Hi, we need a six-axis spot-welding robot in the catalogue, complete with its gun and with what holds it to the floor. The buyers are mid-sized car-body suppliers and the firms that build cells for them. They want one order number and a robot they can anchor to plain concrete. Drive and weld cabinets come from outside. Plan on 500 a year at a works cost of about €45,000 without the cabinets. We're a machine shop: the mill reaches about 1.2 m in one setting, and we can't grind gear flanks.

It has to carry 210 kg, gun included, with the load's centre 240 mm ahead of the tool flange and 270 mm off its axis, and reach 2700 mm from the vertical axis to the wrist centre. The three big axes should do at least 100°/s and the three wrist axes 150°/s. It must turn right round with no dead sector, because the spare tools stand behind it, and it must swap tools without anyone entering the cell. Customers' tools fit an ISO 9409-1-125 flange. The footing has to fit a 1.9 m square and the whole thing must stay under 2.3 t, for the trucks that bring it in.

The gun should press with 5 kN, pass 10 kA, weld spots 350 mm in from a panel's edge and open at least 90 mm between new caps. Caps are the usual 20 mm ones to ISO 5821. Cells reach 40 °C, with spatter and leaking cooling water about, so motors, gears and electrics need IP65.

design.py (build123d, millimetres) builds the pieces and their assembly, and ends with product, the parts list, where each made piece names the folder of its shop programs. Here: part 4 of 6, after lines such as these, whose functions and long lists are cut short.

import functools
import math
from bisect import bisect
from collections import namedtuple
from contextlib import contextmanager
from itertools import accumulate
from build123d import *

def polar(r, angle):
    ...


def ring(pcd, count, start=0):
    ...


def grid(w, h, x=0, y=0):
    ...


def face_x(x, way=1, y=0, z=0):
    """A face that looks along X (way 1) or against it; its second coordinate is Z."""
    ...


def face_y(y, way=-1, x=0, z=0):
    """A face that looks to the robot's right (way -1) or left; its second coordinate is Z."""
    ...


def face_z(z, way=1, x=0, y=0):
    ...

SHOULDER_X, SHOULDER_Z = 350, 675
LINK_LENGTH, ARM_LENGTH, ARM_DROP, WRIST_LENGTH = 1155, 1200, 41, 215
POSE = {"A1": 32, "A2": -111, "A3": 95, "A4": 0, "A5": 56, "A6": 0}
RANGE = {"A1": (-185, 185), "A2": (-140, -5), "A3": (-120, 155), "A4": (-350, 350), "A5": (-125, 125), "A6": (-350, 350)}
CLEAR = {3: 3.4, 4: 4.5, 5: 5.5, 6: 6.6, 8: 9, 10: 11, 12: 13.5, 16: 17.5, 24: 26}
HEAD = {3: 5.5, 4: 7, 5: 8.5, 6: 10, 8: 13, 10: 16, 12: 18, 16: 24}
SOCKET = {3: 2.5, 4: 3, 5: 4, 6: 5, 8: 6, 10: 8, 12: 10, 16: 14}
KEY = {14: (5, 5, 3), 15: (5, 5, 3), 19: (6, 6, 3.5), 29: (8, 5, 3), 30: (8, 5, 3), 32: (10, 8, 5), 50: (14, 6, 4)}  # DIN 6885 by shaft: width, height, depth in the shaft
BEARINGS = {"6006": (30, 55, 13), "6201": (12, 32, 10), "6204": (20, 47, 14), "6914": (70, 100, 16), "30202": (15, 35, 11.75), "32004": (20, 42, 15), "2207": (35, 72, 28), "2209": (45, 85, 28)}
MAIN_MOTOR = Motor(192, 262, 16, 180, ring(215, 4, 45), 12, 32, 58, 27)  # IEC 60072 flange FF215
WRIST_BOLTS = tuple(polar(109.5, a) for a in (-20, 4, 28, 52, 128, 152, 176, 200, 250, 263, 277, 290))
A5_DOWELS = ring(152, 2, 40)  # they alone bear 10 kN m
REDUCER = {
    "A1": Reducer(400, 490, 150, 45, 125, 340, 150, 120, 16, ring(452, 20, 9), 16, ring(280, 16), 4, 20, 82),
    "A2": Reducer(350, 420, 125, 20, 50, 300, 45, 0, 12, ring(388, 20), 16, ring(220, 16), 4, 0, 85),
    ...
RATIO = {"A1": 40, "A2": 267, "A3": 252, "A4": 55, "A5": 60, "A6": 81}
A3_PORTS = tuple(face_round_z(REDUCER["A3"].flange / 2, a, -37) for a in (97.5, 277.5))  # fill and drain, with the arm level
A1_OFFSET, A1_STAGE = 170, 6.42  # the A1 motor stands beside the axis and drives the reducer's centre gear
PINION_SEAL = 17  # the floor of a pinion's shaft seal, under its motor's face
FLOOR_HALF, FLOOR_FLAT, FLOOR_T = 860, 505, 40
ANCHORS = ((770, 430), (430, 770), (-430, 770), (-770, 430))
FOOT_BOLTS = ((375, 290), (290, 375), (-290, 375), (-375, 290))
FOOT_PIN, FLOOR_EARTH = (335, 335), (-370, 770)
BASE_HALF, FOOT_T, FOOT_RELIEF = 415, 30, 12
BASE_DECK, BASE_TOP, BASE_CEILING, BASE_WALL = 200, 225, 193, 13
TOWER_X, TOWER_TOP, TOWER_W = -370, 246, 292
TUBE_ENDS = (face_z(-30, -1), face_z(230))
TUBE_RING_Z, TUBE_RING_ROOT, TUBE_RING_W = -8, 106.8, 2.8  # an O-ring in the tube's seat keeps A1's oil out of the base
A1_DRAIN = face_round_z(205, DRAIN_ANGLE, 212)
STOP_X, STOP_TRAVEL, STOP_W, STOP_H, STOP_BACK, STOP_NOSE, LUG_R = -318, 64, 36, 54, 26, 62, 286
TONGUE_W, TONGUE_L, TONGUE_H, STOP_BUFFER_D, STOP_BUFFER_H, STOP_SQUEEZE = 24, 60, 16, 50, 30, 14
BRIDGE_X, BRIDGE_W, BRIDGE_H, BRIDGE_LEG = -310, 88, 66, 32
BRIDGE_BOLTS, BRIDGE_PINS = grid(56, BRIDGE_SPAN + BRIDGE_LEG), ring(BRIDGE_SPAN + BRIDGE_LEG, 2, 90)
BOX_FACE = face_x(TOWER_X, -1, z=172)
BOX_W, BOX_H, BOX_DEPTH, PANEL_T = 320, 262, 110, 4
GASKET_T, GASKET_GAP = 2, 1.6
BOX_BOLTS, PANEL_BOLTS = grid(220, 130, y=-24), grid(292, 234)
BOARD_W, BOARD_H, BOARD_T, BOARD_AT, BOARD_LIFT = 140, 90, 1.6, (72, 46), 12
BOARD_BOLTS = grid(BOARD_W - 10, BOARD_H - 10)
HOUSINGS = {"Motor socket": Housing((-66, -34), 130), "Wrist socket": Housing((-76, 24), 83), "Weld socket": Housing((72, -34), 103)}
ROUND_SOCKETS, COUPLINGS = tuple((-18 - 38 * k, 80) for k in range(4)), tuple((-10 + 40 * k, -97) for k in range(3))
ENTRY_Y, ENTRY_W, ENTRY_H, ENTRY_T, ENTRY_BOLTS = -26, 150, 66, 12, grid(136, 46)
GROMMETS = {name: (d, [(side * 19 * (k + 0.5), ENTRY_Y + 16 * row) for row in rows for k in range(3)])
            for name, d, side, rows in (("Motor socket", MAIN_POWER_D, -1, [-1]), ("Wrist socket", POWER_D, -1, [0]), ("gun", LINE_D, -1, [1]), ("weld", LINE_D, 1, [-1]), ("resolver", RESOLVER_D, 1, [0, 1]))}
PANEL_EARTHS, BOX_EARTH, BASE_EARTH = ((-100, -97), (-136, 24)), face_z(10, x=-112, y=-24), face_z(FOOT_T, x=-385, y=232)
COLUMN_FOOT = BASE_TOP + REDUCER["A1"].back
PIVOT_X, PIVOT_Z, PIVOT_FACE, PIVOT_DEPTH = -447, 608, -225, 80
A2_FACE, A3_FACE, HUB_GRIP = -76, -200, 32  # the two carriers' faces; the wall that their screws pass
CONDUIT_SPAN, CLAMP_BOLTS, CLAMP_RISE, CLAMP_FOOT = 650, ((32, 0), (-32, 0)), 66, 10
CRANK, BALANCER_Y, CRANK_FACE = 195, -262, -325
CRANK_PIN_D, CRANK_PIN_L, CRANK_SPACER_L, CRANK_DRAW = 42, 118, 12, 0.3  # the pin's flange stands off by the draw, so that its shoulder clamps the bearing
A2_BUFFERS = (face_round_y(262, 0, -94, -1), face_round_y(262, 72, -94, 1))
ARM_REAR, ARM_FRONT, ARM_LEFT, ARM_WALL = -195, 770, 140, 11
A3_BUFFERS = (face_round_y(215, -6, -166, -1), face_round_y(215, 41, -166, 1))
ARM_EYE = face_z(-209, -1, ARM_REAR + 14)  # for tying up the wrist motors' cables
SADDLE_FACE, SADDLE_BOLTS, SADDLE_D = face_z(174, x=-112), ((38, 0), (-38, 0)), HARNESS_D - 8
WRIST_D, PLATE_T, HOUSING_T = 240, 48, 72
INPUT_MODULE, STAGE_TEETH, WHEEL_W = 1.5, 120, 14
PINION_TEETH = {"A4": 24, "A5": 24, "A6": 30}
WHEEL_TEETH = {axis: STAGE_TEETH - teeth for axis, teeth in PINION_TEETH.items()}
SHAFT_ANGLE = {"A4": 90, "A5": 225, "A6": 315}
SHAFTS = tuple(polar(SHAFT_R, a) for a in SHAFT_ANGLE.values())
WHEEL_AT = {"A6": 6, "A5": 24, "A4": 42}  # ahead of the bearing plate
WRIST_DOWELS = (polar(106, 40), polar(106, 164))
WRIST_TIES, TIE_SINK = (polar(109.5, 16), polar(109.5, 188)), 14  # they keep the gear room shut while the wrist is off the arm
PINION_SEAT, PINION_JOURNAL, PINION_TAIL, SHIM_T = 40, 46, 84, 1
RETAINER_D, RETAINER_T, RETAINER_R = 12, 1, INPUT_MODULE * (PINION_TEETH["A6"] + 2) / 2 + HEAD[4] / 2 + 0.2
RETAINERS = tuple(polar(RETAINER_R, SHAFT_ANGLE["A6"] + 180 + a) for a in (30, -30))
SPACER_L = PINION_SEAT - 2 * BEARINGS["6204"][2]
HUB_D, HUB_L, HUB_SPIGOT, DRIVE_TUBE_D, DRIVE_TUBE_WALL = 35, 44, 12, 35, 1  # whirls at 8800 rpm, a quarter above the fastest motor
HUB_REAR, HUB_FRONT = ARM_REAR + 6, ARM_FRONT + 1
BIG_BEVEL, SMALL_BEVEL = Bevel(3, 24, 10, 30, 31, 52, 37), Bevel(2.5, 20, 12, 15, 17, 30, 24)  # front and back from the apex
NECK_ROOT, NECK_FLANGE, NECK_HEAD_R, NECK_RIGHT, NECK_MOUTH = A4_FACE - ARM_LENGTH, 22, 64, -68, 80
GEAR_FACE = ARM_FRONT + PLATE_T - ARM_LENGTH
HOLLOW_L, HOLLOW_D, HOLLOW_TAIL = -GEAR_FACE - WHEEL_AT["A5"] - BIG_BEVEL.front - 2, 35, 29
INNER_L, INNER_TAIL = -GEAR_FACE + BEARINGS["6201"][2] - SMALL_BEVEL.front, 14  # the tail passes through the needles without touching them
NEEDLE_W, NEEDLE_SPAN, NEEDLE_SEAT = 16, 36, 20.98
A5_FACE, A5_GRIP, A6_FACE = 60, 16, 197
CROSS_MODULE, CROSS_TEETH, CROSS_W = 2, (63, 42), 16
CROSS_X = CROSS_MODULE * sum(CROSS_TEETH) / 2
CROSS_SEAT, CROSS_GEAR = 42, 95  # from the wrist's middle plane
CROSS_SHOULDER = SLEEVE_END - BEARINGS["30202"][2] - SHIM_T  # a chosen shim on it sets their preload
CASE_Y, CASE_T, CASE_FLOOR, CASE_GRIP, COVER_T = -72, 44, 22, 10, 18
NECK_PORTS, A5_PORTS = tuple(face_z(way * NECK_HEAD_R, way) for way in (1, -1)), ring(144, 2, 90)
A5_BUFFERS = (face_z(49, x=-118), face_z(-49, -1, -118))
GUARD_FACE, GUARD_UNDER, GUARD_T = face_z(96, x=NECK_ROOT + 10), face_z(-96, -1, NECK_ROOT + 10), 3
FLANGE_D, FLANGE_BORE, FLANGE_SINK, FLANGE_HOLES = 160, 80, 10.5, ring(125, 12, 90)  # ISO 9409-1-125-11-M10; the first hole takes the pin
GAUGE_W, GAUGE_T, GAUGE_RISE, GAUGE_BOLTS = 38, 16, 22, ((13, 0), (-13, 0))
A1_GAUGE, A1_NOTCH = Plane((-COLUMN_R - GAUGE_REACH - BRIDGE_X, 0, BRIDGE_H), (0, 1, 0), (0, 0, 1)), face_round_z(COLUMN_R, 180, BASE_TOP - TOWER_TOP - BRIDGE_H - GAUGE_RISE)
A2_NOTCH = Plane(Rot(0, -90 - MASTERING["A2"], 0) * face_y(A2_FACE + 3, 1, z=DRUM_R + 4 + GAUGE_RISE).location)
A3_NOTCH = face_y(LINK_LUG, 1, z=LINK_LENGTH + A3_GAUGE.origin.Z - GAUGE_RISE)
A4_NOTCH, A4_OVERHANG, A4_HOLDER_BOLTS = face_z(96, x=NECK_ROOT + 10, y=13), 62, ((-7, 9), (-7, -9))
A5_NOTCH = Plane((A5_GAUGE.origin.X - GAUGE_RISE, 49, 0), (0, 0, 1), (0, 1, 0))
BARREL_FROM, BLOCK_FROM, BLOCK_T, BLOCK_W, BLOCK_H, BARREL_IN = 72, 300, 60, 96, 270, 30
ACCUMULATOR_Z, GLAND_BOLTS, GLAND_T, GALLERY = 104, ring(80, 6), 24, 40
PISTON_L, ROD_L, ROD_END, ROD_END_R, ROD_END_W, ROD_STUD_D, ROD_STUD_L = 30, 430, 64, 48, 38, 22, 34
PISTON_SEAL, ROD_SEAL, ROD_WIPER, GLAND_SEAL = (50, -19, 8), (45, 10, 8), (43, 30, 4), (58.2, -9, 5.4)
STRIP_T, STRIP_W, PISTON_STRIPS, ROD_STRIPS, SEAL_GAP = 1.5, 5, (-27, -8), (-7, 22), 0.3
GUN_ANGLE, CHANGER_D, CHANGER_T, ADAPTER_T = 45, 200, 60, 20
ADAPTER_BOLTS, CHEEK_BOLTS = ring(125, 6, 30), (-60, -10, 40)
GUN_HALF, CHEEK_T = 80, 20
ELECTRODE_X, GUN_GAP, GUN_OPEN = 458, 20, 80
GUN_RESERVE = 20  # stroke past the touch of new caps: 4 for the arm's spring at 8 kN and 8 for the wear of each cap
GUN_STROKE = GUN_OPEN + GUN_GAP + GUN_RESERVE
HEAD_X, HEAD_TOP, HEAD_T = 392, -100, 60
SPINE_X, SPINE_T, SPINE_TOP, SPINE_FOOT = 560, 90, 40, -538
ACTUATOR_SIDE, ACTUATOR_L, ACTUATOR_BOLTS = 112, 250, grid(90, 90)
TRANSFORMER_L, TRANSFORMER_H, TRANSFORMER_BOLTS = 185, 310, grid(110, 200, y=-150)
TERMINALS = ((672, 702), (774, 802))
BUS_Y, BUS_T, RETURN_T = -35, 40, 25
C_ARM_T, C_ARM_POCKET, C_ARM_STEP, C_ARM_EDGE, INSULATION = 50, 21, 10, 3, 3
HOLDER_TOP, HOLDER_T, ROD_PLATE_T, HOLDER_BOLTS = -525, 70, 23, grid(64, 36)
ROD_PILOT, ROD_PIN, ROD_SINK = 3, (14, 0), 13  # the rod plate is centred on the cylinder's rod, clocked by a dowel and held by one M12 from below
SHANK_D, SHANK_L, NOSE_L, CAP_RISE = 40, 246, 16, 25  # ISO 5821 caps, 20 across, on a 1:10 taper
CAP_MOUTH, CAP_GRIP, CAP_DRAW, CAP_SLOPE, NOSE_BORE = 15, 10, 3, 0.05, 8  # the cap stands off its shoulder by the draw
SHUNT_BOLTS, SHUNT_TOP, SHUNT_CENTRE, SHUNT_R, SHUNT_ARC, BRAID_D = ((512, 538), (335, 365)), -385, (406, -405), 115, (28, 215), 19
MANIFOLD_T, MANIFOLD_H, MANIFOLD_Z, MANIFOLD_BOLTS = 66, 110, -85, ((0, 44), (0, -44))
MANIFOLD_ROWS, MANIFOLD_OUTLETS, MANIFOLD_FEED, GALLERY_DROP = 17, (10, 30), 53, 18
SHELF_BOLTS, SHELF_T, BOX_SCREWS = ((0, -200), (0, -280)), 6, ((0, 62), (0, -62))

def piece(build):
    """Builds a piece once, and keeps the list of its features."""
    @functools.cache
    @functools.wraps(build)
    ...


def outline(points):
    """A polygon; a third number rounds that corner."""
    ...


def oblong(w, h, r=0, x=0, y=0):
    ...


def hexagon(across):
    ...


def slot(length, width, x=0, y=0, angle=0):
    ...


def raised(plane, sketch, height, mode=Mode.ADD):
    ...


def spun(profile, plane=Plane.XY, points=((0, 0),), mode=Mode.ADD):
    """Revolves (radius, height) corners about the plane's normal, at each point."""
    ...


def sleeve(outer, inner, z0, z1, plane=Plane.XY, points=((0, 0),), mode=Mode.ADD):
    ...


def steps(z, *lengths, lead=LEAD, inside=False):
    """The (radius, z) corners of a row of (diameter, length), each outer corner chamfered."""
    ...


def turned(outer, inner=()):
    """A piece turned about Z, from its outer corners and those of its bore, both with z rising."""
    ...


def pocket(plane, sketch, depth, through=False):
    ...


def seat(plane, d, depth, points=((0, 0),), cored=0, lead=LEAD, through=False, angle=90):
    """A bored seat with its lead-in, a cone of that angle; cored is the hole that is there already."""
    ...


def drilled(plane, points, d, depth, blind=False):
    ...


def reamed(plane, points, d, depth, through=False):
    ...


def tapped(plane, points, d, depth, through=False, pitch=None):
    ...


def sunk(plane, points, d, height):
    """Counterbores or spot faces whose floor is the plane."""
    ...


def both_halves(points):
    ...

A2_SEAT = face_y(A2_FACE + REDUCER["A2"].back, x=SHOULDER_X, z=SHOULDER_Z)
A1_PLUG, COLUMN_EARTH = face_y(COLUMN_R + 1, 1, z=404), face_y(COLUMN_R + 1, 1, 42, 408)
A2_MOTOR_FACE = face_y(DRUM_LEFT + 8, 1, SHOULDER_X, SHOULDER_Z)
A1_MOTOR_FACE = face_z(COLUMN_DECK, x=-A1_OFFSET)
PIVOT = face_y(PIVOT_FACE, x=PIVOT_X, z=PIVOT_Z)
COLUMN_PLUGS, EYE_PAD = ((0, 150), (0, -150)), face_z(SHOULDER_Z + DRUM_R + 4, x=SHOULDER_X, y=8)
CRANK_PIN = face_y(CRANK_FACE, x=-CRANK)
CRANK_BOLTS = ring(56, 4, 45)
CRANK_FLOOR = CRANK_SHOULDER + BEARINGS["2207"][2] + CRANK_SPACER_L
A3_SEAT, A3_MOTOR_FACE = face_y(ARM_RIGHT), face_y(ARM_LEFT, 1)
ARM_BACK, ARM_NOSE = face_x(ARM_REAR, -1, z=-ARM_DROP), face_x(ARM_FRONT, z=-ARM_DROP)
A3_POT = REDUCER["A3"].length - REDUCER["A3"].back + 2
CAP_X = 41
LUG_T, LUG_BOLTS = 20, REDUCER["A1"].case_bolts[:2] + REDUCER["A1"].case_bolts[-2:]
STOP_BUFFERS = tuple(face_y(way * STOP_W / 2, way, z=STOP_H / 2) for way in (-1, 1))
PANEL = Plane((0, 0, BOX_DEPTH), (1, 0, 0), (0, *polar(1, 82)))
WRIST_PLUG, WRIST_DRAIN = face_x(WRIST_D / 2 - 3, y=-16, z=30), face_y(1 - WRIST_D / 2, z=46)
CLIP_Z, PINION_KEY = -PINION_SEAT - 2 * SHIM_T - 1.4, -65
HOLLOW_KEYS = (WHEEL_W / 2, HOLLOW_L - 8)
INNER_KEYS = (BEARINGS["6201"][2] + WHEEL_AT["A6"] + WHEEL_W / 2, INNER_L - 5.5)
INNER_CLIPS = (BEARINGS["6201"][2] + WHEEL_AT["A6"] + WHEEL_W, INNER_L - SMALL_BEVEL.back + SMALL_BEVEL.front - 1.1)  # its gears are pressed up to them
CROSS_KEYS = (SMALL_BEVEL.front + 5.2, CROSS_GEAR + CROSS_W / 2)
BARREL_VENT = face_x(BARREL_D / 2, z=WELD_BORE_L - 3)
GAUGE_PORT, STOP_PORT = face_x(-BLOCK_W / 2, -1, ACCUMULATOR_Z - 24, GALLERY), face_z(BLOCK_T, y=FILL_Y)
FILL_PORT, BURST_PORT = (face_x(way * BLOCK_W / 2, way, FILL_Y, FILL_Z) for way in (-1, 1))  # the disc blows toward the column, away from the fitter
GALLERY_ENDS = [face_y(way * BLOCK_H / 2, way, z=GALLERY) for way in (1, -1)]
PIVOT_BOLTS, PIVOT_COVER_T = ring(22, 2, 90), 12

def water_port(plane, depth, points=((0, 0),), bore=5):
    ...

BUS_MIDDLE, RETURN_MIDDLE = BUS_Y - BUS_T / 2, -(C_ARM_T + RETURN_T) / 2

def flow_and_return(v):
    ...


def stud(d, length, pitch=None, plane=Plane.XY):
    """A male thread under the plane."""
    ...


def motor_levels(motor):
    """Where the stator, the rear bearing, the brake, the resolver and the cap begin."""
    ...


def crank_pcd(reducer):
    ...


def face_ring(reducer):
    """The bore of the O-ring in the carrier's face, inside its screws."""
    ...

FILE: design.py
@piece
def make_round_socket():
    with BuildPart() as part:
        stud(25, 14, 1.5)
        raised(Plane.XY, hexagon(30), 5)
        sleeve(23, 0, 5, 22)
        drilled(face_z(22), [(0, 0)], 17, 12)
    return part.part


@piece
def make_lock_nut():
    with BuildPart() as part:
        raised(Plane.XY, hexagon(30), 5)
        tapped(face_z(5), [(0, 0)], 25, 5, through=True, pitch=1.5)
    return part.part


@piece
def make_cable_entry():
    back = face_z(0, -1, y=ENTRY_Y)
    with BuildPart() as part:
        raised(back, oblong(ENTRY_W, ENTRY_H, 8), ENTRY_T)
        drilled(back.offset(ENTRY_T), ENTRY_BOLTS, CLEAR[5], ENTRY_T)
        for d, points in GROMMETS.values():
            drilled(Plane.XY, points, d, ENTRY_T)
    return part.part


LUG_L, LUG_EYE = 26, 2


@piece
def make_cable_lug(d):
    with BuildPart() as part:
        raised(Plane.XY, slot(d + 16, d + 6, x=5), LUG_EYE)
        sleeve(7.6, 0, 11, LUG_L, face_x(0, z=4))
        drilled(face_z(LUG_EYE), [(0, 0)], d + 0.4, LUG_EYE)
    return part.part


@piece
def make_standoff():
    with BuildPart() as part:
        stud(3, 4)
        raised(Plane.XY, hexagon(5.5), BOARD_LIFT)
        tapped(face_z(BOARD_LIFT), [(0, 0)], 3, 7)
    return part.part


BOX_GLANDS = (*grid(40, 30, y=75), (20, 30), (-20, 30))


@piece
def make_terminal_box(w, height, glands, sideways=False):
    with BuildPart() as part:
        raised(Plane.XY, oblong(w, 140, 6), 4)
        raised(Plane.XY, oblong(w, 108, 8), height - 8)
        raised(face_z(height - 8), oblong(w + 2, 110, 9), 8)
        drilled(face_z(4), BOX_SCREWS, CLEAR[6], 4)
        sleeve(20, 0, 0, 16, face_y(-54) if sideways else face_z(height), glands)
    return part.part


@piece
def make_harness_saddle():
    r = SADDLE_D / 2
    half = [(r + 3, SADDLE_D + 3, r + 2), (r + 3, 3, 3), (48, 3), (48, 0), (r, 0, 6), (r, SADDLE_D, r - 1)]
    with BuildPart() as part:
        raised(face_y(15), outline(half + [(-x, *rest) for x, *rest in half[::-1]]), 30)
        drilled(face_z(3), SADDLE_BOLTS, CLEAR[6], 3)
    return part.part


# ================================================================ the gun's units
LOCK_D, CAM_D, BALL_D, BALL_Z, RACE_D, RACE_T = 80, 56, 16, 17, 110, 16  # the ball lock
CAM_ANGLE, CAM_STROKE, LOCK_PISTON_D, LOCK_PISTON_Z, LOCK_PISTON_T, LOCK_STEM_D = 5, 16, 80, 38, 10, 24
BALLS, CHANGER_PINS = ring(CAM_D + BALL_D, 6), ring(170, 2, 90)
MODULE_W, MODULE_T, MODULE_BOLTS, PLUG_BOLTS = 100, 64, ((30, 0), (-30, 0)), ((34, 0), (-34, 0))


def module_pads(z0, z1, middle):
    raised(face_z(z0), oblong(CHANGER_D + 12, 90, 4), z1 - z0)
    for way in (1, -1):
        tapped(face_x(way * (CHANGER_D / 2 + 6), way, z=middle), MODULE_BOLTS, 8, 16)


@piece
def make_changer_master():
    with BuildPart() as part:
        turned(steps(0, (FLANGE_D, 8), (CHANGER_D, CHANGER_T - 8), lead=2))
        module_pads(12, CHANGER_T - 4, CHANGER_T - MODULE_T / 2)
        sleeve(FLANGE_BORE - 0.04, 0, -6, 0)
        sleeve(LOCK_D - 0.1, 0, CHANGER_T, CHANGER_T + 30)
        for x, y in BALLS:
            sleeve(BALL_D + 0.1, 0, 0, LOCK_D / 2 + 1, Plane((0, 0, CHANGER_T + BALL_Z), z_dir=(x, y, 0)), mode=Mode.SUBTRACT)
        spun([(0, 0), (7.98, 0), (7.98, 12), (6, 16), (0, 16)], face_z(CHANGER_T), CHANGER_PINS)
        floor, roof = LOCK_PISTON_Z - CAM_STROKE - 2, LOCK_PISTON_Z + LOCK_PISTON_T + 2
        for d, z0, z1 in ((LOCK_PISTON_D, floor, roof), (LOCK_STEM_D, roof, roof + 3), (CAM_D + 4, roof + 3, CHANGER_T + 30)):  # the air cylinder and the cam's room
            sleeve(d, 0, z0, z1, mode=Mode.SUBTRACT)
        drilled(face_x(CHANGER_D / 2 + 6), [(16, floor + 2), (16, roof - 2)], 3, 72)  # air from the module's valve, to lock and to release
        sunk(face_z(25), FLANGE_HOLES[1:], 18, CHANGER_T - 25)
        drilled(face_z(25), FLANGE_HOLES[1:], CLEAR[10], 25)
        drilled(face_z(11), FLANGE_HOLES[:1], 10, 11)
    return part.part


@piece
def make_changer_tool_side():
    with BuildPart() as part:
        turned(steps(0, (CHANGER_D, CHANGER_T), lead=2))
        module_pads(4, CHANGER_T - 8, MODULE_T / 2)
        sleeve(FLANGE_BORE - 0.04, 0, CHANGER_T, CHANGER_T + 6)
        seat(face_z(0, -1), RACE_D, RACE_T)
        seat(face_z(0, -1), CAM_D + 2 * BALL_D + 4, 32, lead=0)
        drilled(face_z(0, -1), [(0, 0)], CAM_D + 1, CHANGER_T + 6)
        drilled(face_z(0, -1), CHANGER_PINS, 16, 18)
        tapped(face_z(CHANGER_T), ADAPTER_BOLTS, 12, 24)
    return part.part


@piece
def make_lock_ball():
    with BuildPart() as part:
        Sphere(BALL_D / 2)
    return part.part


@piece
def make_lock_cam():
    """The air piston with its cam, drawn locked: the steep cone throws the balls out, the flat one wedges them against the race and holds without air."""
    slope, ball, top = math.tan(math.radians(CAM_ANGLE)), CHANGER_T + BALL_Z, LOCK_PISTON_Z + LOCK_PISTON_T
    r = (CAM_D + BALL_D) / 2 - BALL_D / 2 * math.hypot(1, slope)
    with BuildPart() as part:
        sleeve(LOCK_PISTON_D - 0.06, 0, LOCK_PISTON_Z, top)
        sleeve(LOCK_STEM_D - 0.06, 0, top, ball - 7)
        spun([(0, ball - 7), (r + 7 * slope, ball - 7), (r - 3 * slope, ball + 3), (r - 6, ball + 9), (0, ball + 9)])
    return part.part


@piece
def make_lock_race():
    """The hardened ring that is screwed into the tool side; the balls bear on its 45 degree cone and draw the halves together."""
    start = BALL_Z + (LOCK_D - CAM_D - BALL_D) / 2 - BALL_D / math.sqrt(2)
    with BuildPart() as part:
        turned(steps(0, (RACE_D, RACE_T)), [(LOCK_D / 2 + 1, 0), (LOCK_D / 2, 1), (LOCK_D / 2, start), (LOCK_D / 2 + RACE_T - start, RACE_T)])
    return part.part


MODULE_X, MODULE_SEAT, MODULE_TOP, MODULE_FOOT = (CHANGER_D + MODULE_W) / 2 + 6, 98, 196, -122
MODULE_GRIP, PLUG_GRIP = 78, 10


def sunk_heads(plane, points, d):
    """The heads of a bought unit's own screws, flush in their counterbores."""
    sleeve(HEAD[d] + 1.5, HEAD[d], -2, 0, plane, points, Mode.SUBTRACT)
    for p in points:
        raised(plane, Pos(*p) * hexagon(SOCKET[d]), -2, Mode.SUBTRACT)


@piece
def make_changer_module():
    """Passes power, signals or water across the changer; a plug's seat above, three glands below."""
    with BuildPart() as part:
        raised(face_z(-MODULE_T / 2), oblong(MODULE_W, 180, 6, y=-15), MODULE_T)
        chamfer(part.edges().filter_by(Plane.XY), 3)
        raised(face_y(75, 1), oblong(88, 54, 6), MODULE_SEAT - 75)
        sleeve(24, 0, 0, -105 - MODULE_FOOT, face_y(-105), [(x, 0) for x in (-30, 0, 30)])
        tapped(face_y(MODULE_SEAT, 1), PLUG_BOLTS, 6, 13)
        drilled(face_x(MODULE_W / 2), MODULE_BOLTS, CLEAR[8], MODULE_W)
        for way in (1, -1):
            sunk(face_x(way * (MODULE_GRIP - MODULE_W / 2), way), MODULE_BOLTS, 15, MODULE_W - MODULE_GRIP)
            lid = face_x(way * MODULE_W / 2, way, y=-72)  # over the terminals
            raised(lid, oblong(52, 52, 5) - oblong(49, 49, 3.5), -1, Mode.SUBTRACT)
            sunk_heads(lid, grid(38, 38), 3)
    return part.part


@piece
def make_module_plug():
    with BuildPart() as part:
        loft([face_y(MODULE_SEAT + rise, 1) * oblong(w, 50, 8) for rise, w in ((0, 84), (22, 84), (46, 56))], ruled=True)
        spun([(0, 46), (22, 46), (22, 74), (17, 78), (17, MODULE_TOP - MODULE_SEAT), (0, MODULE_TOP - MODULE_SEAT)], face_y(MODULE_SEAT, 1))
        sunk(face_y(MODULE_SEAT + PLUG_GRIP, 1), PLUG_BOLTS, 11, 40)
        drilled(face_y(MODULE_SEAT + PLUG_GRIP, 1), PLUG_BOLTS, CLEAR[6], PLUG_GRIP)
    return part.part


ROD_TIP = HOLDER_TOP + INSULATION + ROD_PLATE_T - ROD_PILOT - HEAD_TOP


@piece
def make_actuator_case():
    with BuildPart() as part:
        raised(Plane.XY, oblong(ACTUATOR_SIDE, ACTUATOR_SIDE, 8), 14)
        for w, h in ((ACTUATOR_SIDE, 72), (72, ACTUATOR_SIDE)):
            raised(Plane.XY, oblong(w, h, 6), ACTUATOR_L - 50)
        spun([(0, 0), (50, 0), (50, ACTUATOR_L, 6), (0, ACTUATOR_L)])
        sleeve(24, 0, ACTUATOR_L, ACTUATOR_L + 20, points=((0, 22), (0, -22)))
        sleeve(69.96, 0, -290, 0)  # the nose that guides the rod
        sleeve(40.1, 0, -290, GUN_OPEN - 60, mode=Mode.SUBTRACT)
        raised(face_z(-100 - GUN_GAP - GUN_RESERVE), oblong(46.1, 46.1, 6), 40 + GUN_STROKE, Mode.SUBTRACT)
        drilled(face_z(14), ACTUATOR_BOLTS, CLEAR[8], 14)
    return part.part


@piece
def make_actuator_rod():
    with BuildPart() as part:
        sleeve(40, 0, ROD_TIP, -100)
        raised(face_z(-100), oblong(46, 46, 6), 40)  # the roller screw's nut, which can't turn
        tapped(face_z(ROD_TIP, -1), [(0, 0)], 12, 22)
        reamed(face_z(ROD_TIP, -1), [ROD_PIN], 6, 9)  # square to the nut
    return part.part


TRANSFORMER_BACK, TRANSFORMER_END = face_x(SPINE_X + SPINE_T, -1), face_x(SPINE_X + SPINE_T + TRANSFORMER_L)
TRANSFORMER_X, CORE_H, STRAP_PITCH = SPINE_X + SPINE_T + TRANSFORMER_L / 2, 180, 54


@piece
def make_transformer():
    with BuildPart() as part:
        raised(face_z(-CORE_H), oblong(TRANSFORMER_L, 2 * GUN_HALF, 5, TRANSFORMER_X), CORE_H)
        for way in (1, -1):
            side = face_y(way * GUN_HALF, way, TRANSFORMER_X, -CORE_H / 2)
            for end in (-1, 1):  # windows on the core between three screwed straps, and the seams of the end plates
                pocket(side, oblong(30, 164, 3, end * STRAP_PITCH / 2), 6)
                pocket(side, oblong(1.5, CORE_H, x=end * (STRAP_PITCH + 12)), 1.5)
            sunk_heads(side, [(k * STRAP_PITCH, v) for k in (-1, 0, 1) for v in (-76, 76)], 5)
            for z in (-88, -126):  # cable cleats
                raised(face_y(way * GUN_HALF, way, TRANSFORMER_X + 78, z), oblong(18, 36, 2), 8)
        tapped(TRANSFORMER_BACK, TRANSFORMER_BOLTS[:2], 10, 23)
        tapped(TRANSFORMER_END, [(u, MANIFOLD_Z + v) for u, v in MANIFOLD_BOLTS], 8, 18)
        water_port(TRANSFORMER_END, 30, flow_and_return(MANIFOLD_Z - GALLERY_DROP), 6)
    return part.part


@piece
def make_rectifier():
    with BuildPart() as part:
        raised(face_z(-CORE_H), oblong(TRANSFORMER_L, 2 * GUN_HALF - 12, 8, TRANSFORMER_X), CORE_H + 6 - TRANSFORMER_H)
        for ends, y, w in zip(TERMINALS, (BUS_MIDDLE, RETURN_MIDDLE), (36, RETURN_T)):
            raised(face_z(-TRANSFORMER_H), oblong(56, w, 3, sum(ends) / 2, y), 8)
            tapped(face_z(-TRANSFORMER_H, -1), [(u, -y) for u in ends], 10, 20)
        tapped(TRANSFORMER_BACK, TRANSFORMER_BOLTS[2:], 10, 23)
        tapped(TRANSFORMER_END, SHELF_BOLTS, 8, 18)
    return part.part


@piece
def make_primary_plug():
    with BuildPart() as part:
        raised(Plane.XY, oblong(104, 90, 10), 76)
        fillet(part.edges().group_by(Axis.Z)[-1], 6)
        sleeve(24, 0, 76, 88, points=[(x, 0) for x in (-30, 0, 30)])
        for z in (18, 56):  # the seams of its hood and lid
            raised(face_z(z), oblong(106, 92, 11) - oblong(101, 87, 8.5), 2, Mode.SUBTRACT)
        sunk_heads(face_z(76), grid(76, 62), 4)
    return part.part


@piece
def make_shunt_end(k):
    """The ferrule that is pressed on the braid's fixed (0) or moving end."""
    z, ends = (SHUNT_TOP, HOLDER_TOP)[k], SHUNT_BOLTS[k]
    mouth = sorted(((SHUNT_CENTRE[0] + x, SHUNT_CENTRE[1] + y) for x, y in (polar(r, SHUNT_ARC[k]) for r in (85, 150))), reverse=True)
    with BuildPart() as part:
        raised(face_y(BUS_Y), outline([(ends[0] - 14, z), (ends[1] + 14, z), (ends[1] + 14, z + 34), *mouth]), BUS_T)
        tapped(face_z(z, -1), [(x, -BUS_MIDDLE) for x in ends], 10, 23)
    return part.part


@piece
def make_electrode_cap():
    socket = CAP_GRIP + 1.5
    with BuildPart() as part:
        spun([(CAP_MOUTH / 2, CAP_DRAW), (10, CAP_DRAW), (10, CAP_RISE - 7, 6), (4, CAP_RISE), (0, CAP_RISE), (0, CAP_DRAW + socket + 1), (CAP_MOUTH / 2 - CAP_SLOPE * socket, CAP_DRAW + socket)])
    return part.part


FITTING_L = 24


@piece
def make_hose_fitting(d=10, pitch=1):
    with BuildPart() as part:
        stud(d, 8 * pitch, pitch)
        raised(Plane.XY, hexagon(d + 5), 8)
        sleeve(d + 4.5, 0, 8, FITTING_L)
        raised(face_z(FITTING_L), hexagon(0.6 * d), -FITTING_L - 8 * pitch, Mode.SUBTRACT)  # its bore takes the key
    return part.part


INLINE_L, INLINE_PLUG = 76, face_y(30, 1, z=50)


@piece
def make_inline_unit():
    """The body of the coaxial water valve and of the flow monitor, with an M12 plug on a ring that swivels."""
    with BuildPart() as part:
        stud(16, 12, 1.5)
        raised(Plane.XY, hexagon(21), 26)
        turned(steps(26, (30, INLINE_L - 26), lead=2))
        sleeve(12, 0, -18, 0, INLINE_PLUG)
        tapped(face_z(INLINE_L), [(0, 0)], 16, 14, pitch=1.5)
        drilled(face_z(INLINE_L), [(0, 0)], 10, INLINE_L + 12)
    return part.part


BASE = Pos(0, 0, FLOOR_T) * Rot(0, 0, -90)
COLUMN = BASE * Rot(0, 0, POSE["A1"])
LINK = COLUMN * Pos(SHOULDER_X, 0, SHOULDER_Z) * Rot(0, POSE["A2"] + 90, 0)
ARM = LINK * Pos(0, 0, LINK_LENGTH) * Rot(0, POSE["A3"] - 90, 0)
NECK = ARM * Pos(ARM_LENGTH, 0, -ARM_DROP) * Rot(POSE["A4"], 0, 0)
FORK = NECK * Rot(0, POSE["A5"], 0)
FLANGE = FORK * Pos(WRIST_LENGTH, 0, 0) * Rot(POSE["A6"], 0, 0)
TOOL = FLANGE * face_x(0).location
GUN = FLANGE * Rot(0, -GUN_ANGLE, 0)
REACH = (COLUMN.inverse() * LINK * Pos(-CRANK, 0, 0)).position - Vector(PIVOT_X, 0, PIVOT_Z)
BALANCER = COLUMN * Pos(PIVOT_X, BALANCER_Y, PIVOT_Z) * Rot(0, -math.degrees(math.atan2(REACH.Z, REACH.X)), 0)
FLIP, UP, DOWN = Rot(180, 0, 0), (0, 0, 1), (0, 0, -1)


def point(frame, *p):
    return list((frame * Pos(*(p or (0, 0, 0)))).position)


def toward(frame, way):
    return list((frame * Pos(*way)).position - frame.position)


def on(frame, plane, z=0):
    return frame * plane.location * Pos(0, 0, z)


def lifted(frame, z):
    return frame * Pos(0, 0, z)


def bearing_of(frame, target):
    """The angle about a frame's Z at which a point lies."""
    p = (frame.inverse() * Pos(*target)).position
    return math.degrees(math.atan2(p.Y, p.X))


def meshed(frame, teeth, mate, mate_teeth):
    """A gear's frame, turned so that its teeth fall into the gaps of its mate."""
    ahead = bearing_of(mate, point(frame, 0, 0, 1)) * mate_teeth / teeth
    return frame * Rot(0, 0, bearing_of(frame, point(mate, 0, 0, 1)) + 180 / teeth + ahead)


# ================================================================ places, bodies, joins and order
AT, BODIES, JOINS, JOINTS, COUPLES, MOTORS = {}, {"base": []}, [], [], [], {}
_steps = [[]]


def place(name, body, frame, *joined, how="press"):
    # keys (P9), dowels (m6) and the hubs of bought units are drawn at their nominal size and grip by their standard's tolerance
    AT.setdefault(name, []).append(frame)
    copy = f"{name}-{len(AT[name])}"
    BODIES.setdefault(body, []).append(copy)
    JOINS.extend([copy, other, how] for other in joined)
    return copy


def step(copies, frame, *moves, **words):
    """The copies go in along these moves, given in the frame from their place outward."""
    if len(moves) == 1:
        words |= {"from": toward(frame, Vector(moves[0]).normalized()), "travel": Vector(moves[0]).length}
    elif moves:
        words["path"] = [toward(frame, move) for move in moves]
    _steps[-1].append({"put": list(copies), **words})


def fit(name, body, frame, travel, *joined, how="press"):
    """Places a copy, which comes in along its own Z."""
    copy = place(name, body, frame, *joined, how=how)
    step([copy], frame, *([(0, 0, travel)] if travel else []))
    return copy


def fit_all(name, body, frame, points, travel, *joined):
    copies = [place(name, body, frame * Pos(*p), *joined) for p in points]
    step(copies, frame, (0, 0, travel))
    return copies


def fit_from_side(name, body, frame, points, travel, ways=(2, 2)):
    """Copies under an overhang: each comes in from outside, then along Z."""
    for x, y in points:
        step([place(name, body, frame * Pos(x, y))], frame, (0, 0, travel), (ways[0] * x, ways[1] * y, 0))


def screws(d, length, body, frame, points):
    # class 12.9 at reducers, stops, flange and the C arm's root, 8.8 elsewhere; all torqued, with thread locker
    return fit_all(f"Screw M{d}x{length}", body, frame, points, length + 2)


@contextmanager
def group(name, frame, *moves, **words):
    _steps.append([])
    yield
    inner = _steps.pop()
    _steps[-1].append({"group": name, "steps": inner})
    step(["@" + name], frame, *moves, **words)


def joint(name, parent, body, frame, axis=UP, **words):
    JOINTS.append({"name": name, "type": "hinge", "on": parent, "moves": body, "at": point(frame), "axis": toward(frame, axis), **words})


def main_axis(name, parent, body, frame, axis):
    joint(name, parent, body, frame, axis, range=[end - POSE[name] for end in RANGE[name]])


def couple(follows, drive, ratio, *between, **words):
    COUPLES.append({"follows": follows, "drive": drive, "ratio": ratio, "between": list(between), **words})


def rolling_bearing(size, frame, travel, shaft, housing):
    """shaft and housing: the body, and the copy that the ring is pressed on."""
    # the tapered ones are open and run in the wrist's fluid grease, the others are sealed (2RS); the wrist's flat joints take flange sealant
    rings = [place(f"Bearing {size} {side} ring", body, frame, *copies) for side, (body, *copies) in (("inner", shaft), ("outer", housing))]
    step(rings, frame, (0, 0, travel))
    return rings


def key(d, length, body, frame, z, shaft, *out):
    at = on(frame, face_x(d / 2 - KEY[d][2], z=z))
    step([place(f"Key {KEY[d][0]}x{length}", body, at, shaft)], frame, (5, 0, 0), *out)


def reducer(axis, frame, case_body, carrier_body, *inputs, case=None):
    """One reducer with its O-rings; case is the case's frame, if it is turned against the carrier."""
    r, name = REDUCER[axis], f"{axis} reducer"
    step([place(f"{name} case", case_body, frame if case is None else case), place(f"{name} carrier", carrier_body, frame),
          *(place(f"{name} bearing", case_body, lifted(frame, -share * r.length)) for share in (0.42, 0.86)),
          place(f"{name} seal", case_body, lifted(frame, -r.spigot - 2) * FLIP),
          place(f"{name} disc", carrier_body, lifted(frame, -0.72 * r.length)), place(f"{name} disc", carrier_body, lifted(frame, -0.42 * r.length) * FLIP),
          *(place(f"{name} crank", carrier_body, frame * Pos(*p)) for p in ring(crank_pcd(r), 3)), *inputs], frame)
    if axis != "A4":  # its seat is broken by the pinions' rooms, and takes flange sealant
        fit(f"O-ring {r.body - 5}x3", case_body, lifted(frame, -r.back - 7), -r.length)
    if axis != "A6":  # its carrier is closed
        fit(f"O-ring {face_ring(r)}x3", carrier_body, lifted(frame, -1.2), 40)


def servo(axis, motor, body, frame, shaft):
    """Screws a motor on; its rotor stands as the frame shaft does. A main motor brings its pinion, a wrist motor's keyed shaft slides into its hub."""
    name = "Main motor" if motor is MAIN_MOTOR else "Wrist motor"
    MOTORS[axis] = {"body": body, "frame": frame, "motor": motor, "by": [place(f"{name} stator", body, frame), place(f"{name} rotor", f"{axis} motor", shaft)]}
    rest = [place(f"{name} {part}", body, frame) for part in ("housing", "brake", "resolver", "cap")]
    rest += [place(f"{name} bearing", body, lifted(frame, z)) for z in (0, motor_levels(motor)[1])]
    with group(f"{axis} servo", frame, (0, 0, 320)):
        step(rest + MOTORS[axis]["by"], frame)
        if motor is MAIN_MOTOR:
            fit(f"{axis} input pinion", f"{axis} motor", shaft, -60, MOTORS[axis]["by"][1])
    screws(motor.screw, 35 if motor is MAIN_MOTOR else 25, body, lifted(frame, motor.flange), motor.bolts)


def earth(body, frame, d=8):
    """A cable lug under a screw of its own; gives the frame of its mouth."""
    fit(f"Cable lug M{d}", body, frame, 10)
    screws(d, 2 * d - 4, body, lifted(frame, LUG_EYE), [(0, 0)])
    return on(frame, face_x(LUG_L, z=4))

def gauge(axis, body, frame):
    with group(f"{axis} gauge", frame, (0, 0, 30)):
        fit("Gauge holder", body, frame, 0)
        fit("Gauge cartridge", body, on(frame, face_y(GAUGE_T / 2, 1, z=GAUGE_RISE)), 35)
    screws(5, 40, body, lifted(frame, GAUGE_RISE + 8), GAUGE_BOLTS)


def clamp(name, body, frame, length=25, travel=2):
    copy = fit(name, body, frame, 30)
    fit_all(f"Screw M8x{length}", body, lifted(frame, CLAMP_FOOT), CLAMP_BOLTS, length + travel)
    return copy


# ---------------------------------------------------------------- floor plate, base and A1
FLOOR = lifted(BASE, -FLOOR_T)
step([place("Floor plate half", "base", FLOOR)], FLOOR)
step([place("Floor plate half", "base", FLOOR * Rot(0, 0, 180), "Floor plate half-1", how="weld")], FLOOR, (0, -100, 0))  # MAG double-V weld, laid from both sides in turn, stress-relieved, pressed flat and ground flush; its bevels are drawn filled
ANCHORED = fit_all("Floor anchor", "base", lifted(FLOOR, FLOOR_T), both_halves(ANCHORS), 50)
for k, (name, at) in enumerate(zip(("Dowel 20x60", "Flat-sided pin"), both_halves([FOOT_PIN])), 1):
    fit(name, "base", BASE * Pos(*at, -30) * Rot(0, 0, 45), 40, f"Floor plate half-{k}")

A1_CARRIER, A1_MOTOR = on(COLUMN, face_z(BASE_TOP, -1)), on(COLUMN, A1_MOTOR_FACE)
A1_FLANGE = lifted(A1_CARRIER, -REDUCER["A1"].front)
STOP, BRIDGE = BASE * Pos(STOP_X, 0, TOWER_TOP + 0.1), BASE * Pos(BRIDGE_X, 0, TOWER_TOP)
with group("pedestal", BASE, (0, 0, 100)):
    fit("Column", "column", COLUMN, 0)
    fit("Cable tube seal", "column", on(COLUMN, face_z(433, -1)), 120, "Column-1")
    with group("A1 reducer", A1_CARRIER, (0, 0, 130)):
        reducer("A1", on(BASE, face_z(BASE_TOP, -1)), "column", "base", place("A1 centre gear", "A1 input", A1_CARRIER), case=A1_CARRIER)
        fit("Notch pin", "column", on(A1_CARRIER, A1_NOTCH), 10, "A1 reducer case-1")
    screws(16, 110, "column", A1_FLANGE, REDUCER["A1"].case_bolts[2:-2])
    fit("Stop lug", "column", A1_FLANGE, 60)
    screws(16, 130, "column", lifted(A1_FLANGE, LUG_T), LUG_BOLTS)
    with group("base", BASE, (0, 0, -300)):
        fit("Base", "base", BASE, 0)
        with group("cable tube", BASE, (0, 0, 60)):
            fit("Cable tube", "base", lifted(BASE, BASE_TOP), 0, "Base-1")
            fit("O-ring 106x2", "base", lifted(BASE, BASE_TOP + TUBE_RING_Z), -30)
        for end in TUBE_ENDS:
            fit("Throat liner", "base", on(lifted(BASE, BASE_TOP), end), 30, "Cable tube-1", how="snap")
        with group("trailing stop", STOP, (0, 0, 30)):
            fit("Trailing stop", "trailing stop", STOP, 0)
            for side in STOP_BUFFERS:
                fit("A1 buffer", "trailing stop", on(STOP, side), 15)
        fit_all("Hard dowel 16x40", "base", lifted(BRIDGE, -18), BRIDGE_PINS, 25, "Base-1")
        fit("Stop bridge", "base", BRIDGE, 80)
        screws(16, 90, "base", lifted(BRIDGE, BRIDGE_H), BRIDGE_BOLTS)
        gauge("A1", "base", on(BRIDGE, A1_GAUGE))
    screws(16, 60, "base", on(BASE, face_z(BASE_CEILING, -1)), REDUCER["A1"].carrier_bolts)
fit_from_side("Washer M24", "base", lifted(BASE, FOOT_T), both_halves(FOOT_BOLTS), 10)
fit_from_side("Bolt M24x65", "base", lifted(BASE, FOOT_T + 4), both_halves(FOOT_BOLTS), 70)
fit("Shaft seal", "column", lifted(A1_MOTOR, 8 - PINION_SEAL) * FLIP, -320, "Column-1")
servo("A1", MAIN_MOTOR, "column", A1_MOTOR, A1_MOTOR)
fit("Oil plug", "column", on(COLUMN, A1_PLUG), 15)
fit("Drain plug", "base", on(BASE, A1_DRAIN), 15)
main_axis("A1", "base", "column", lifted(COLUMN, BASE_TOP + 60), UP)
joint("A1 input", "column", "A1 input", lifted(COLUMN, COLUMN_FOOT))
joint("A1 motor", "column", "A1 motor", A1_MOTOR)
joint("trailing stop", "base", "trailing stop", lifted(STOP, -TONGUE_H / 2), (0, 1, 0), type="slide", range=[-STOP_TRAVEL, STOP_TRAVEL])
couple("A1 input", "A1", RATIO["A1"], "A1 centre gear-1", "A1 reducer crank-1", unit=True)
couple("A1 motor", "A1 input", -A1_STAGE, "A1 input pinion-1", "A1 centre gear-1", unit=True)

BOX = on(BASE, BOX_FACE)
PANEL_OUT, PANEL_IN = on(BOX, PANEL, GASKET_GAP + PANEL_T), on(BOX, PANEL, GASKET_GAP) * FLIP
BOARD = PANEL_IN * Pos(BOARD_AT[0], -BOARD_AT[1], BOARD_LIFT)
with group("connector box", BOX, (0, 0, 80)):
    fit("Connector box", "base", BOX, 0)
    fit("Cable entry", "base", BOX, -20)
    screws(5, 20, "base", on(BOX, face_z(-ENTRY_T, -1, y=ENTRY_Y)), ENTRY_BOLTS)
fit_all("Sealing washer", "base", lifted(BOX, 9), BOX_BOLTS, 130)
screws(8, 25, "base", lifted(BOX, 10), BOX_BOLTS)
BONDS = {"box": earth("base", on(BOX, BOX_EARTH) * Rot(0, 0, 90), 6), "base": earth("base", on(BASE, BASE_EARTH) * Rot(0, 0, 180))}
fit("Panel gasket", "base", on(BOX, PANEL), 20)
with group("panel", PANEL_OUT, (0, 0, 60)):
    fit("Connector panel", "base", on(BOX, PANEL, GASKET_GAP), 0)
    for name, at in zip(("Signal socket", "Gun motor socket", "Signal socket", "Signal socket", *["Hose coupling"] * 3), ROUND_SOCKETS + COUPLINGS):
        fit(name, "base", PANEL_OUT * Pos(*at), 20)
    fit_all("Lock nut", "base", PANEL_IN, [(u, -v) for u, v in ROUND_SOCKETS + COUPLINGS], 20)
    for name, (at, span) in HOUSINGS.items():
        fit(name, "base", PANEL_OUT * Pos(*at), 20)
        screws(4, 8, "base", lifted(PANEL_OUT, 4), grid(span, 32, *at))
    BONDS["panel"] = earth("base", PANEL_OUT * Pos(*PANEL_EARTHS[0]) * Rot(0, 0, 180), 6)
    BONDS["panel's back"] = earth("base", PANEL_IN * Pos(PANEL_EARTHS[1][0], -PANEL_EARTHS[1][1]) * Rot(0, 0, 90), 6)
    fit_all("Standoff", "base", lifted(BOARD, -BOARD_LIFT), BOARD_BOLTS, 10)
    fit("Resolver board", "base", BOARD, 20)
    screws(3, 6, "base", lifted(BOARD, BOARD_T), BOARD_BOLTS)
screws(6, 16, "base", PANEL_OUT, PANEL_BOLTS)

# ---------------------------------------------------------------- A2
A2_CARRIER, A2_MOTOR = on(LINK, face_y(A2_FACE)), on(COLUMN, A2_MOTOR_FACE) * Rot(0, 0, -90)
with group("A2 reducer", A2_CARRIER, (0, 0, 200)):
    reducer("A2", A2_CARRIER, "column", "link arm", case=on(COLUMN, A2_SEAT, REDUCER["A2"].back))
screws(12, 50, "column", on(COLUMN, A2_SEAT, REDUCER["A2"].back - REDUCER["A2"].front), REDUCER["A2"].case_bolts)
fit("Shaft seal", "column", lifted(A2_MOTOR, 8 - PINION_SEAL) * FLIP, -30, "Column-1")
servo("A2", MAIN_MOTOR, "column", A2_MOTOR, A2_MOTOR)
fit_all("Oil plug", "column", on(COLUMN, A2_MOTOR_FACE), COLUMN_PLUGS, 15)
with group("link arm", A2_CARRIER, (0, 0, 250)):
    fit("Link arm", "link arm", LINK, 0)
    for face in (A2_NOTCH, A3_NOTCH):
        fit("Notch pin", "link arm", on(LINK, face), 10, "Link arm-1")
    for end in A2_BUFFERS:
        fit("Buffer", "link arm", on(LINK, end), 20)
screws(16, 60, "link arm", lifted(A2_CARRIER, HUB_GRIP), REDUCER["A2"].carrier_bolts)
main_axis("A2", "column", "link arm", lifted(A2_CARRIER, -50), DOWN)
joint("A2 motor", "column", "A2 motor", A2_MOTOR)
couple("A2 motor", "A2", RATIO["A2"], "A2 input pinion-1", "A2 reducer crank-1", unit=True)

# ---------------------------------------------------------------- counterbalance
HEAD_BACK, ROD_FRONT = on(BALANCER, face_x(BLOCK_FROM)), on(BALANCER, face_x(REACH.length - ROD_END))
GLAND, ROD_BACK, EYE = lifted(HEAD_BACK, BLOCK_T), lifted(ROD_FRONT, -ROD_L), on(BALANCER, face_y(0))
ROD_EYE, BARREL = on(BALANCER, face_x(REACH.length, -1)), on(BALANCER, face_x(BARREL_FROM)) * Rot(0, 0, -90)
fit("Crank spacer", "link arm", on(LINK, CRANK_PIN, -CRANK_FLOOR), 100)
with group("counterbalance", BALANCER, (0, -6, 0), (-130, 0, 0), (0, -300, 0)):
    fit("Balancer head", "balancer", HEAD_BACK, 0)
    fit("Balancer barrel", "balancer", BARREL, -50, "Balancer head-1", how="weld")  # MAG fillet weld all round, throat 5
    step([place("Balancer eye", "balancer", EYE, "Balancer barrel-1", how="weld")], EYE, (-50, 0, 0))  # MAG single-V butt weld, all round
    with group("piston rod", ROD_BACK, (0, 0, 320)):
        fit("Balancer rod", "balancer rod", ROD_BACK, 0)
        fit("Balancer piston", "balancer rod", ROD_BACK, -40)
        fit("Piston seal", "balancer rod", lifted(ROD_BACK, PISTON_SEAL[1]), -30, "Balancer piston-1")
        for z, travel in zip(PISTON_STRIPS, (-15, ROD_L + 15)):
            fit("Piston guide strip", "balancer rod", lifted(ROD_BACK, z + 0.1), travel)
    with group("gland", GLAND, (0, 0, 260)):
        fit("Balancer gland", "balancer", GLAND, 0)
        fit("Back-up ring", "balancer", lifted(GLAND, GLAND_SEAL[1] + 4), -20)
        fit("O-ring 58x3", "balancer", lifted(GLAND, GLAND_SEAL[1] + 2), -20)
        fit("Rod seal", "balancer", lifted(GLAND, ROD_SEAL[1] + ROD_SEAL[2]) * FLIP, 40, "Balancer gland-1")
        for z, travel in zip(ROD_STRIPS, (-20, 20)):
            fit("Rod guide strip", "balancer", lifted(GLAND, z + 0.1), travel)
        fit("Rod wiper", "balancer", lifted(GLAND, ROD_WIPER[1]), 15)
    screws(8, 35, "balancer", lifted(GLAND, GLAND_T), GLAND_BOLTS)
    fit("Rod bellows", "balancer", lifted(GLAND, GLAND_T), 240, "Balancer gland-1")  # its far collar rides with the rod
    with group("rod end", ROD_FRONT, (0, 0, 40)):
        fit("Rod end", "balancer rod", ROD_EYE, 0)
        rolling_bearing("2207", on(ROD_EYE, face_x(-BEARINGS["2207"][2] / 2)), 40, ("link arm",), ("balancer rod", "Rod end-1"))
        fit("Circlip 72", "balancer rod", on(ROD_EYE, face_x(BEARINGS["2207"][2] / 2), 0.05), 15, "Rod end-1", how="snap")
    for way in (1, -1):
        at = HEAD_BACK * Pos(0, way * ACCUMULATOR_Z, 0)
        step([place("Accumulator", "balancer", at * FLIP)], at, (0, 0, -16), (0, way * 150, 0))
    for end in GALLERY_ENDS:
        fit("Oil plug", "balancer", on(HEAD_BACK, end), 15)
    fit("Stop valve", "balancer", on(HEAD_BACK, STOP_PORT), 35)
    fit("Bursting plug", "balancer", on(HEAD_BACK, BURST_PORT), 15)
    fit("Fill valve", "balancer", on(HEAD_BACK, FILL_PORT), 15)
    fit("Pressure gauge", "balancer", on(HEAD_BACK, GAUGE_PORT), 15)
    fit("Breather", "balancer", on(BARREL, BARREL_VENT), 8)
    rolling_bearing("2209", lifted(EYE, -BEARINGS["2209"][2] / 2), 60, ("column", "Pivot pin-1"), ("balancer", "Balancer eye-1"))
    fit("Pivot spacer", "column", on(COLUMN, PIVOT), -30)
fit("Pivot pin", "column", lifted(EYE, BEARINGS["2209"][2] / 2), 150, "Column-1")
fit("Pivot cover", "column", lifted(EYE, BEARINGS["2209"][2] / 2), 30)
screws(10, 30, "column", lifted(EYE, BEARINGS["2209"][2] / 2 + PIVOT_COVER_T), PIVOT_BOLTS)
fit("Crank pin", "link arm", on(LINK, CRANK_PIN), 130)
screws(6, 20, "link arm", on(LINK, CRANK_PIN, CRANK_DRAW + 8), CRANK_BOLTS)
joint("balancer", "column", "balancer", EYE)
joint("balancer rod", "balancer", "balancer rod", GLAND, type="slide")

# ---------------------------------------------------------------- A3
A3_CARRIER, A3_MOTOR = on(LINK, face_y(A3_FACE, z=LINK_LENGTH)), on(ARM, A3_MOTOR_FACE) * Rot(0, 0, -90)
with group("arm", A3_CARRIER, (0, 0, -200)):
    fit("Arm", "arm", ARM, 0)
    fit("A3 shaft seal", "arm", on(ARM, A3_SEAT, -A3_POT - 8), 120, "Arm-1")
    with group("A3 reducer", A3_CARRIER, (0, 0, 200)):
        reducer("A3", A3_CARRIER, "arm", "link arm", case=on(ARM, face_y(A3_FACE)))
        for port in A3_PORTS:
            fit("Drain plug", "arm", on(on(ARM, face_y(A3_FACE)), port), 15)
    screws(12, 55, "arm", on(ARM, face_y(A3_FACE + REDUCER["A3"].front)), REDUCER["A3"].case_bolts)
    fit("Cable eye", "arm", on(ARM, ARM_EYE), 12)
    for end in A3_BUFFERS:
        fit("Buffer", "arm", on(ARM, end), 20)
screws(16, 60, "link arm", lifted(A3_CARRIER, HUB_GRIP), REDUCER["A3"].carrier_bolts)
servo("A3", MAIN_MOTOR, "arm", A3_MOTOR, A3_MOTOR)
fit("Oil plug", "link arm", lifted(A3_CARRIER, HUB_GRIP), 15)
main_axis("A3", "link arm", "arm", lifted(A3_CARRIER, -40), DOWN)
joint("A3 motor", "arm", "A3 motor", A3_MOTOR)
couple("A3 motor", "A3", -RATIO["A3"], "A3 input pinion-1", "A3 reducer crank-1", unit=True)

# ---------------------------------------------------------------- wrist
GEARS, A4_CARRIER = on(ARM, ARM_NOSE, PLATE_T), on(NECK, face_x(NECK_ROOT))
A5_CARRIER, A6_CARRIER, CASE = on(NECK, face_y(A5_FACE)), on(FORK, face_x(A6_FACE)), on(FORK, face_y(CASE_Y))
APEX = on(NECK, face_x(0)) * FLIP  # each mitre gear's Z runs from its apex to its hub
HOLLOW, INNER = on(NECK, face_x(GEAR_FACE + WHEEL_AT["A5"])), on(NECK, face_x(GEAR_FACE - BEARINGS["6201"][2]))
A5_BEVEL = meshed(on(NECK, face_y(0, 1)), BIG_BEVEL.teeth, APEX, BIG_BEVEL.teeth)
CROSS = [meshed(on(NECK, face_y(0)), SMALL_BEVEL.teeth, APEX, SMALL_BEVEL.teeth)]
CROSS.append(meshed(on(FORK, face_y(0, x=CROSS_X)), CROSS_TEETH[1], CROSS[0], CROSS_TEETH[0]))
A6_BEVEL = meshed(on(FORK, face_x(CROSS_X)), SMALL_BEVEL.teeth, CROSS[1], SMALL_BEVEL.teeth)
PINIONS = {axis: meshed(GEARS * Pos(*at), PINION_TEETH[axis], GEARS, WHEEL_TEETH[axis]) for axis, at in zip(SHAFT_ANGLE, SHAFTS)}
SHIM_BODIES = {"A4": ("A4 motor", "A4 motor"), "A5": ("A5 motor by A4", "A5 motor"), "A6": ("A6 motor by A4", "A6 motor by A5")}


def cartridge(k, body, casting):
    frame, shaft_body = CROSS[k], f"cross shaft {k + 1}"
    with group(shaft_body, frame, (0, 0, 80)):
        shaft = fit("Cross shaft", shaft_body, frame, 0)
        key(15, 10, shaft_body, frame, CROSS_KEYS[0], shaft)
        fit("Small mitre gear", shaft_body, frame, -30, shaft)
        rolling_bearing("32004", lifted(frame, CROSS_SEAT), 80, (shaft_body, shaft), (body,))
        fit("Bearing sleeve", body, lifted(frame, CROSS_SEAT), 80, casting)
        fit("Preload shim", shaft_body, lifted(frame, CROSS_SHOULDER), 50)
        rolling_bearing("30202", lifted(frame, CROSS_SHOULDER + SHIM_T), 50, (shaft_body, shaft), (body,))


with group("wrist", GEARS, (0, 0, 1000)):
    fit("Wrist neck", "neck", NECK, 0)
    for flat in (A4_NOTCH, A5_NOTCH):
        fit("Notch pin", "neck", on(NECK, flat), 10, "Wrist neck-1")
    with group("hollow shaft", HOLLOW, (0, 0, 480)):
        fit("Hollow shaft", "hollow shaft", HOLLOW, 0)
        rolling_bearing("6006", lifted(APEX, BIG_BEVEL.back), -40, ("hollow shaft", "Hollow shaft-1"), ("neck", "Wrist neck-1"))
        key(30, 12, "hollow shaft", HOLLOW, HOLLOW_KEYS[1], "Hollow shaft-1")
        fit("Large mitre gear", "hollow shaft", APEX, -40, "Hollow shaft-1")
        for depth in (NEEDLE_SPAN + NEEDLE_W, NEEDLE_W):  # their seat is reamed now, with the gear on
            fit("Needle bearing", "hollow shaft", lifted(HOLLOW, HOLLOW_L - depth), depth + 6, "Hollow shaft-1")
    rolling_bearing("6006", lifted(A4_CARRIER, 1), -140, ("hollow shaft", "Hollow shaft-1"), ("neck", "Wrist neck-1"))
    with group("inner shaft", INNER, (0, 0, 500)):
        fit("Inner shaft", "inner shaft", INNER, 0)
        fit("Circlip 15", "inner shaft", lifted(INNER, INNER_CLIPS[1] + 0.05), 20, "Inner shaft-1", how="snap")
        key(15, 10, "inner shaft", INNER, INNER_KEYS[1], "Inner shaft-1")
        fit("Small mitre gear", "inner shaft", APEX, -30, "Inner shaft-1")
    fit("Sealing cap", "neck", on(NECK, face_x(CAP_X)), 60, "Wrist neck-1")
    cartridge(0, "neck", "Wrist neck-1")
    with group("A4 reducer", A4_CARRIER, (0, 0, -180)):
        reducer("A4", A4_CARRIER, "arm", "neck", place("A4 input shaft", "A4 input", A4_CARRIER))
    fit_from_side("Screw M10x40", "neck", lifted(A4_CARRIER, NECK_FLANGE), REDUCER["A4"].carrier_bolts, 42)
    fit("A4 wheel", "A4 input", lifted(GEARS, WHEEL_AT["A4"]), -80, "A4 input shaft-1")
    fit("Circlip 29", "hollow shaft", lifted(HOLLOW, WHEEL_W + 0.05), -30, "Hollow shaft-1", how="snap")
    key(HOLLOW_TAIL, 12, "hollow shaft", HOLLOW, HOLLOW_KEYS[0], "Hollow shaft-1")
    fit("A5 wheel", "hollow shaft", HOLLOW, -60, "Hollow shaft-1")
    fit("Circlip 14", "inner shaft", lifted(INNER, INNER_CLIPS[0] + 0.05), -40, "Inner shaft-1", how="snap")
    key(INNER_TAIL, 10, "inner shaft", INNER, INNER_KEYS[0], "Inner shaft-1")
    fit("A6 wheel", "inner shaft", lifted(GEARS, WHEEL_AT["A6"]), -40, "Inner shaft-1")
    fit("Thrust washer 12", "inner shaft by A5", lifted(GEARS, 0.1), -20)
    fit("Gear housing", "arm", GEARS, -100)
    fit("Oil plug", "arm", on(GEARS, WRIST_PLUG), 15)
    fit("Small oil plug", "arm", on(GEARS, WRIST_DRAIN), 15)
    for port in NECK_PORTS:
        fit("Drain plug", "neck", on(NECK, port, -0.5), 15)
    with group("bearing plate", GEARS, (0, 0, -90)):
        fit("Bearing plate", "arm", on(ARM, ARM_NOSE), 0)
        fit_all("Dowel 8x24", "arm", lifted(GEARS, -12), WRIST_DOWELS, 20, "Bearing plate-1")
        rolling_bearing("6201", INNER, 20, ("inner shaft", "Inner shaft-1"), ("arm", "Bearing plate-1"))
        for axis, frame in PINIONS.items():
            body, shaft = f"{axis} motor", f"{axis} pinion shaft-1"
            with group(f"{axis} pinion", frame, (0, 0, 100)):
                fit(f"{axis} pinion shaft", body, frame, 0)
                rolling_bearing("6204", lifted(frame, -14), -90, (body, shaft), ("arm", "Bearing plate-1"))
                spacer = lifted(frame, 14 - PINION_SEAT)
                with group(f"{axis} pinion's seal", frame, (0, 0, -80)):
                    carrier = fit("Bearing spacer", "arm", spacer, 0)
                    fit("Pinion seal", "arm", lifted(spacer, SPACER_L - 8.5), 15, carrier)
                    fit("O-ring 43x2", "arm", lifted(spacer, SPACER_L / 2), 15)
                rolling_bearing("6204", lifted(frame, -PINION_SEAT), -70, (body, shaft), ("arm", "Bearing plate-1"))
                for k, shim_body in enumerate(SHIM_BODIES[axis], 1):
                    fit("Thrust washer 20", shim_body, lifted(frame, -PINION_SEAT - k * (SHIM_T + 0.07)), -50)
                fit("Circlip 20", body, lifted(frame, CLIP_Z), -50, shaft, how="snap")
                key(19, 28, body, frame, PINION_KEY, shaft)
        fit_from_side("Retaining washer", "arm", GEARS * Pos(*SHAFTS[2]), RETAINERS, 2)
        screws(4, 8, "arm", GEARS * Pos(*SHAFTS[2], RETAINER_T), RETAINERS)
        # the drive shafts go on while each pinion's nose can still stand on the press's anvil, so that no force passes its bearings
        for axis, frame in PINIONS.items():
            front, rear = lifted(frame, HUB_FRONT - ARM_FRONT - PLATE_T) * FLIP, lifted(frame, HUB_REAR - ARM_FRONT - PLATE_T)
            with group(f"{axis} drive shaft", frame, (0, 0, -60)):
                tube = fit("Drive tube", f"{axis} motor", lifted(rear, HUB_L - HUB_SPIGOT), 0)
                hubs = [fit(name, f"{axis} motor", end, -20, tube, how="weld") for name, end in (("Drive hub", front), ("Motor hub", rear))]  # TIG butt welds
            JOINS.append([hubs[0], f"{axis} pinion shaft-1", "press"])
    screws(8, 120, "arm", on(ARM, ARM_NOSE, TIE_SINK) * FLIP, [(u, -v) for u, v in WRIST_TIES])
fit_from_side("Screw M10x180", "arm", lifted(A4_CARRIER, -REDUCER["A4"].front), WRIST_BOLTS, 182)
for half in (NECK, NECK * FLIP):
    fit("Neck guard", "neck", half, 110)
    screws(4, 8, "neck", on(half, GUARD_FACE, GUARD_T), [(0, 0)])
for flat in A5_BUFFERS:
    fit("A5 buffer", "neck", on(NECK, flat), 10)
step([place("Wrist fork", "fork", FORK)], FORK, (260, 0, 0))
with group("A5 reducer", A5_CARRIER, (0, 0, -80)):
    reducer("A5", A5_CARRIER, "fork", "neck", place("A5 input shaft", "A5 input", lifted(A5_BEVEL, A5_FACE) * FLIP),
            place("A5 thrust plate", "fork", lifted(A5_CARRIER, -REDUCER["A5"].length) * FLIP), case=on(FORK, face_y(A5_FACE)))
    fit("Large mitre gear", "A5 input", A5_BEVEL, -30, "A5 input shaft-1")
    fit_all("Hard dowel 12x30", "neck", lifted(A5_CARRIER, -14), A5_DOWELS, 20, "A5 reducer carrier-1")
screws(10, 35, "neck", lifted(A5_CARRIER, A5_GRIP), REDUCER["A5"].carrier_bolts)
ROUND_COVER = on(FORK, face_y(A5_FACE + REDUCER["A5"].back, 1))
fit("Round cover", "fork", ROUND_COVER, 40)
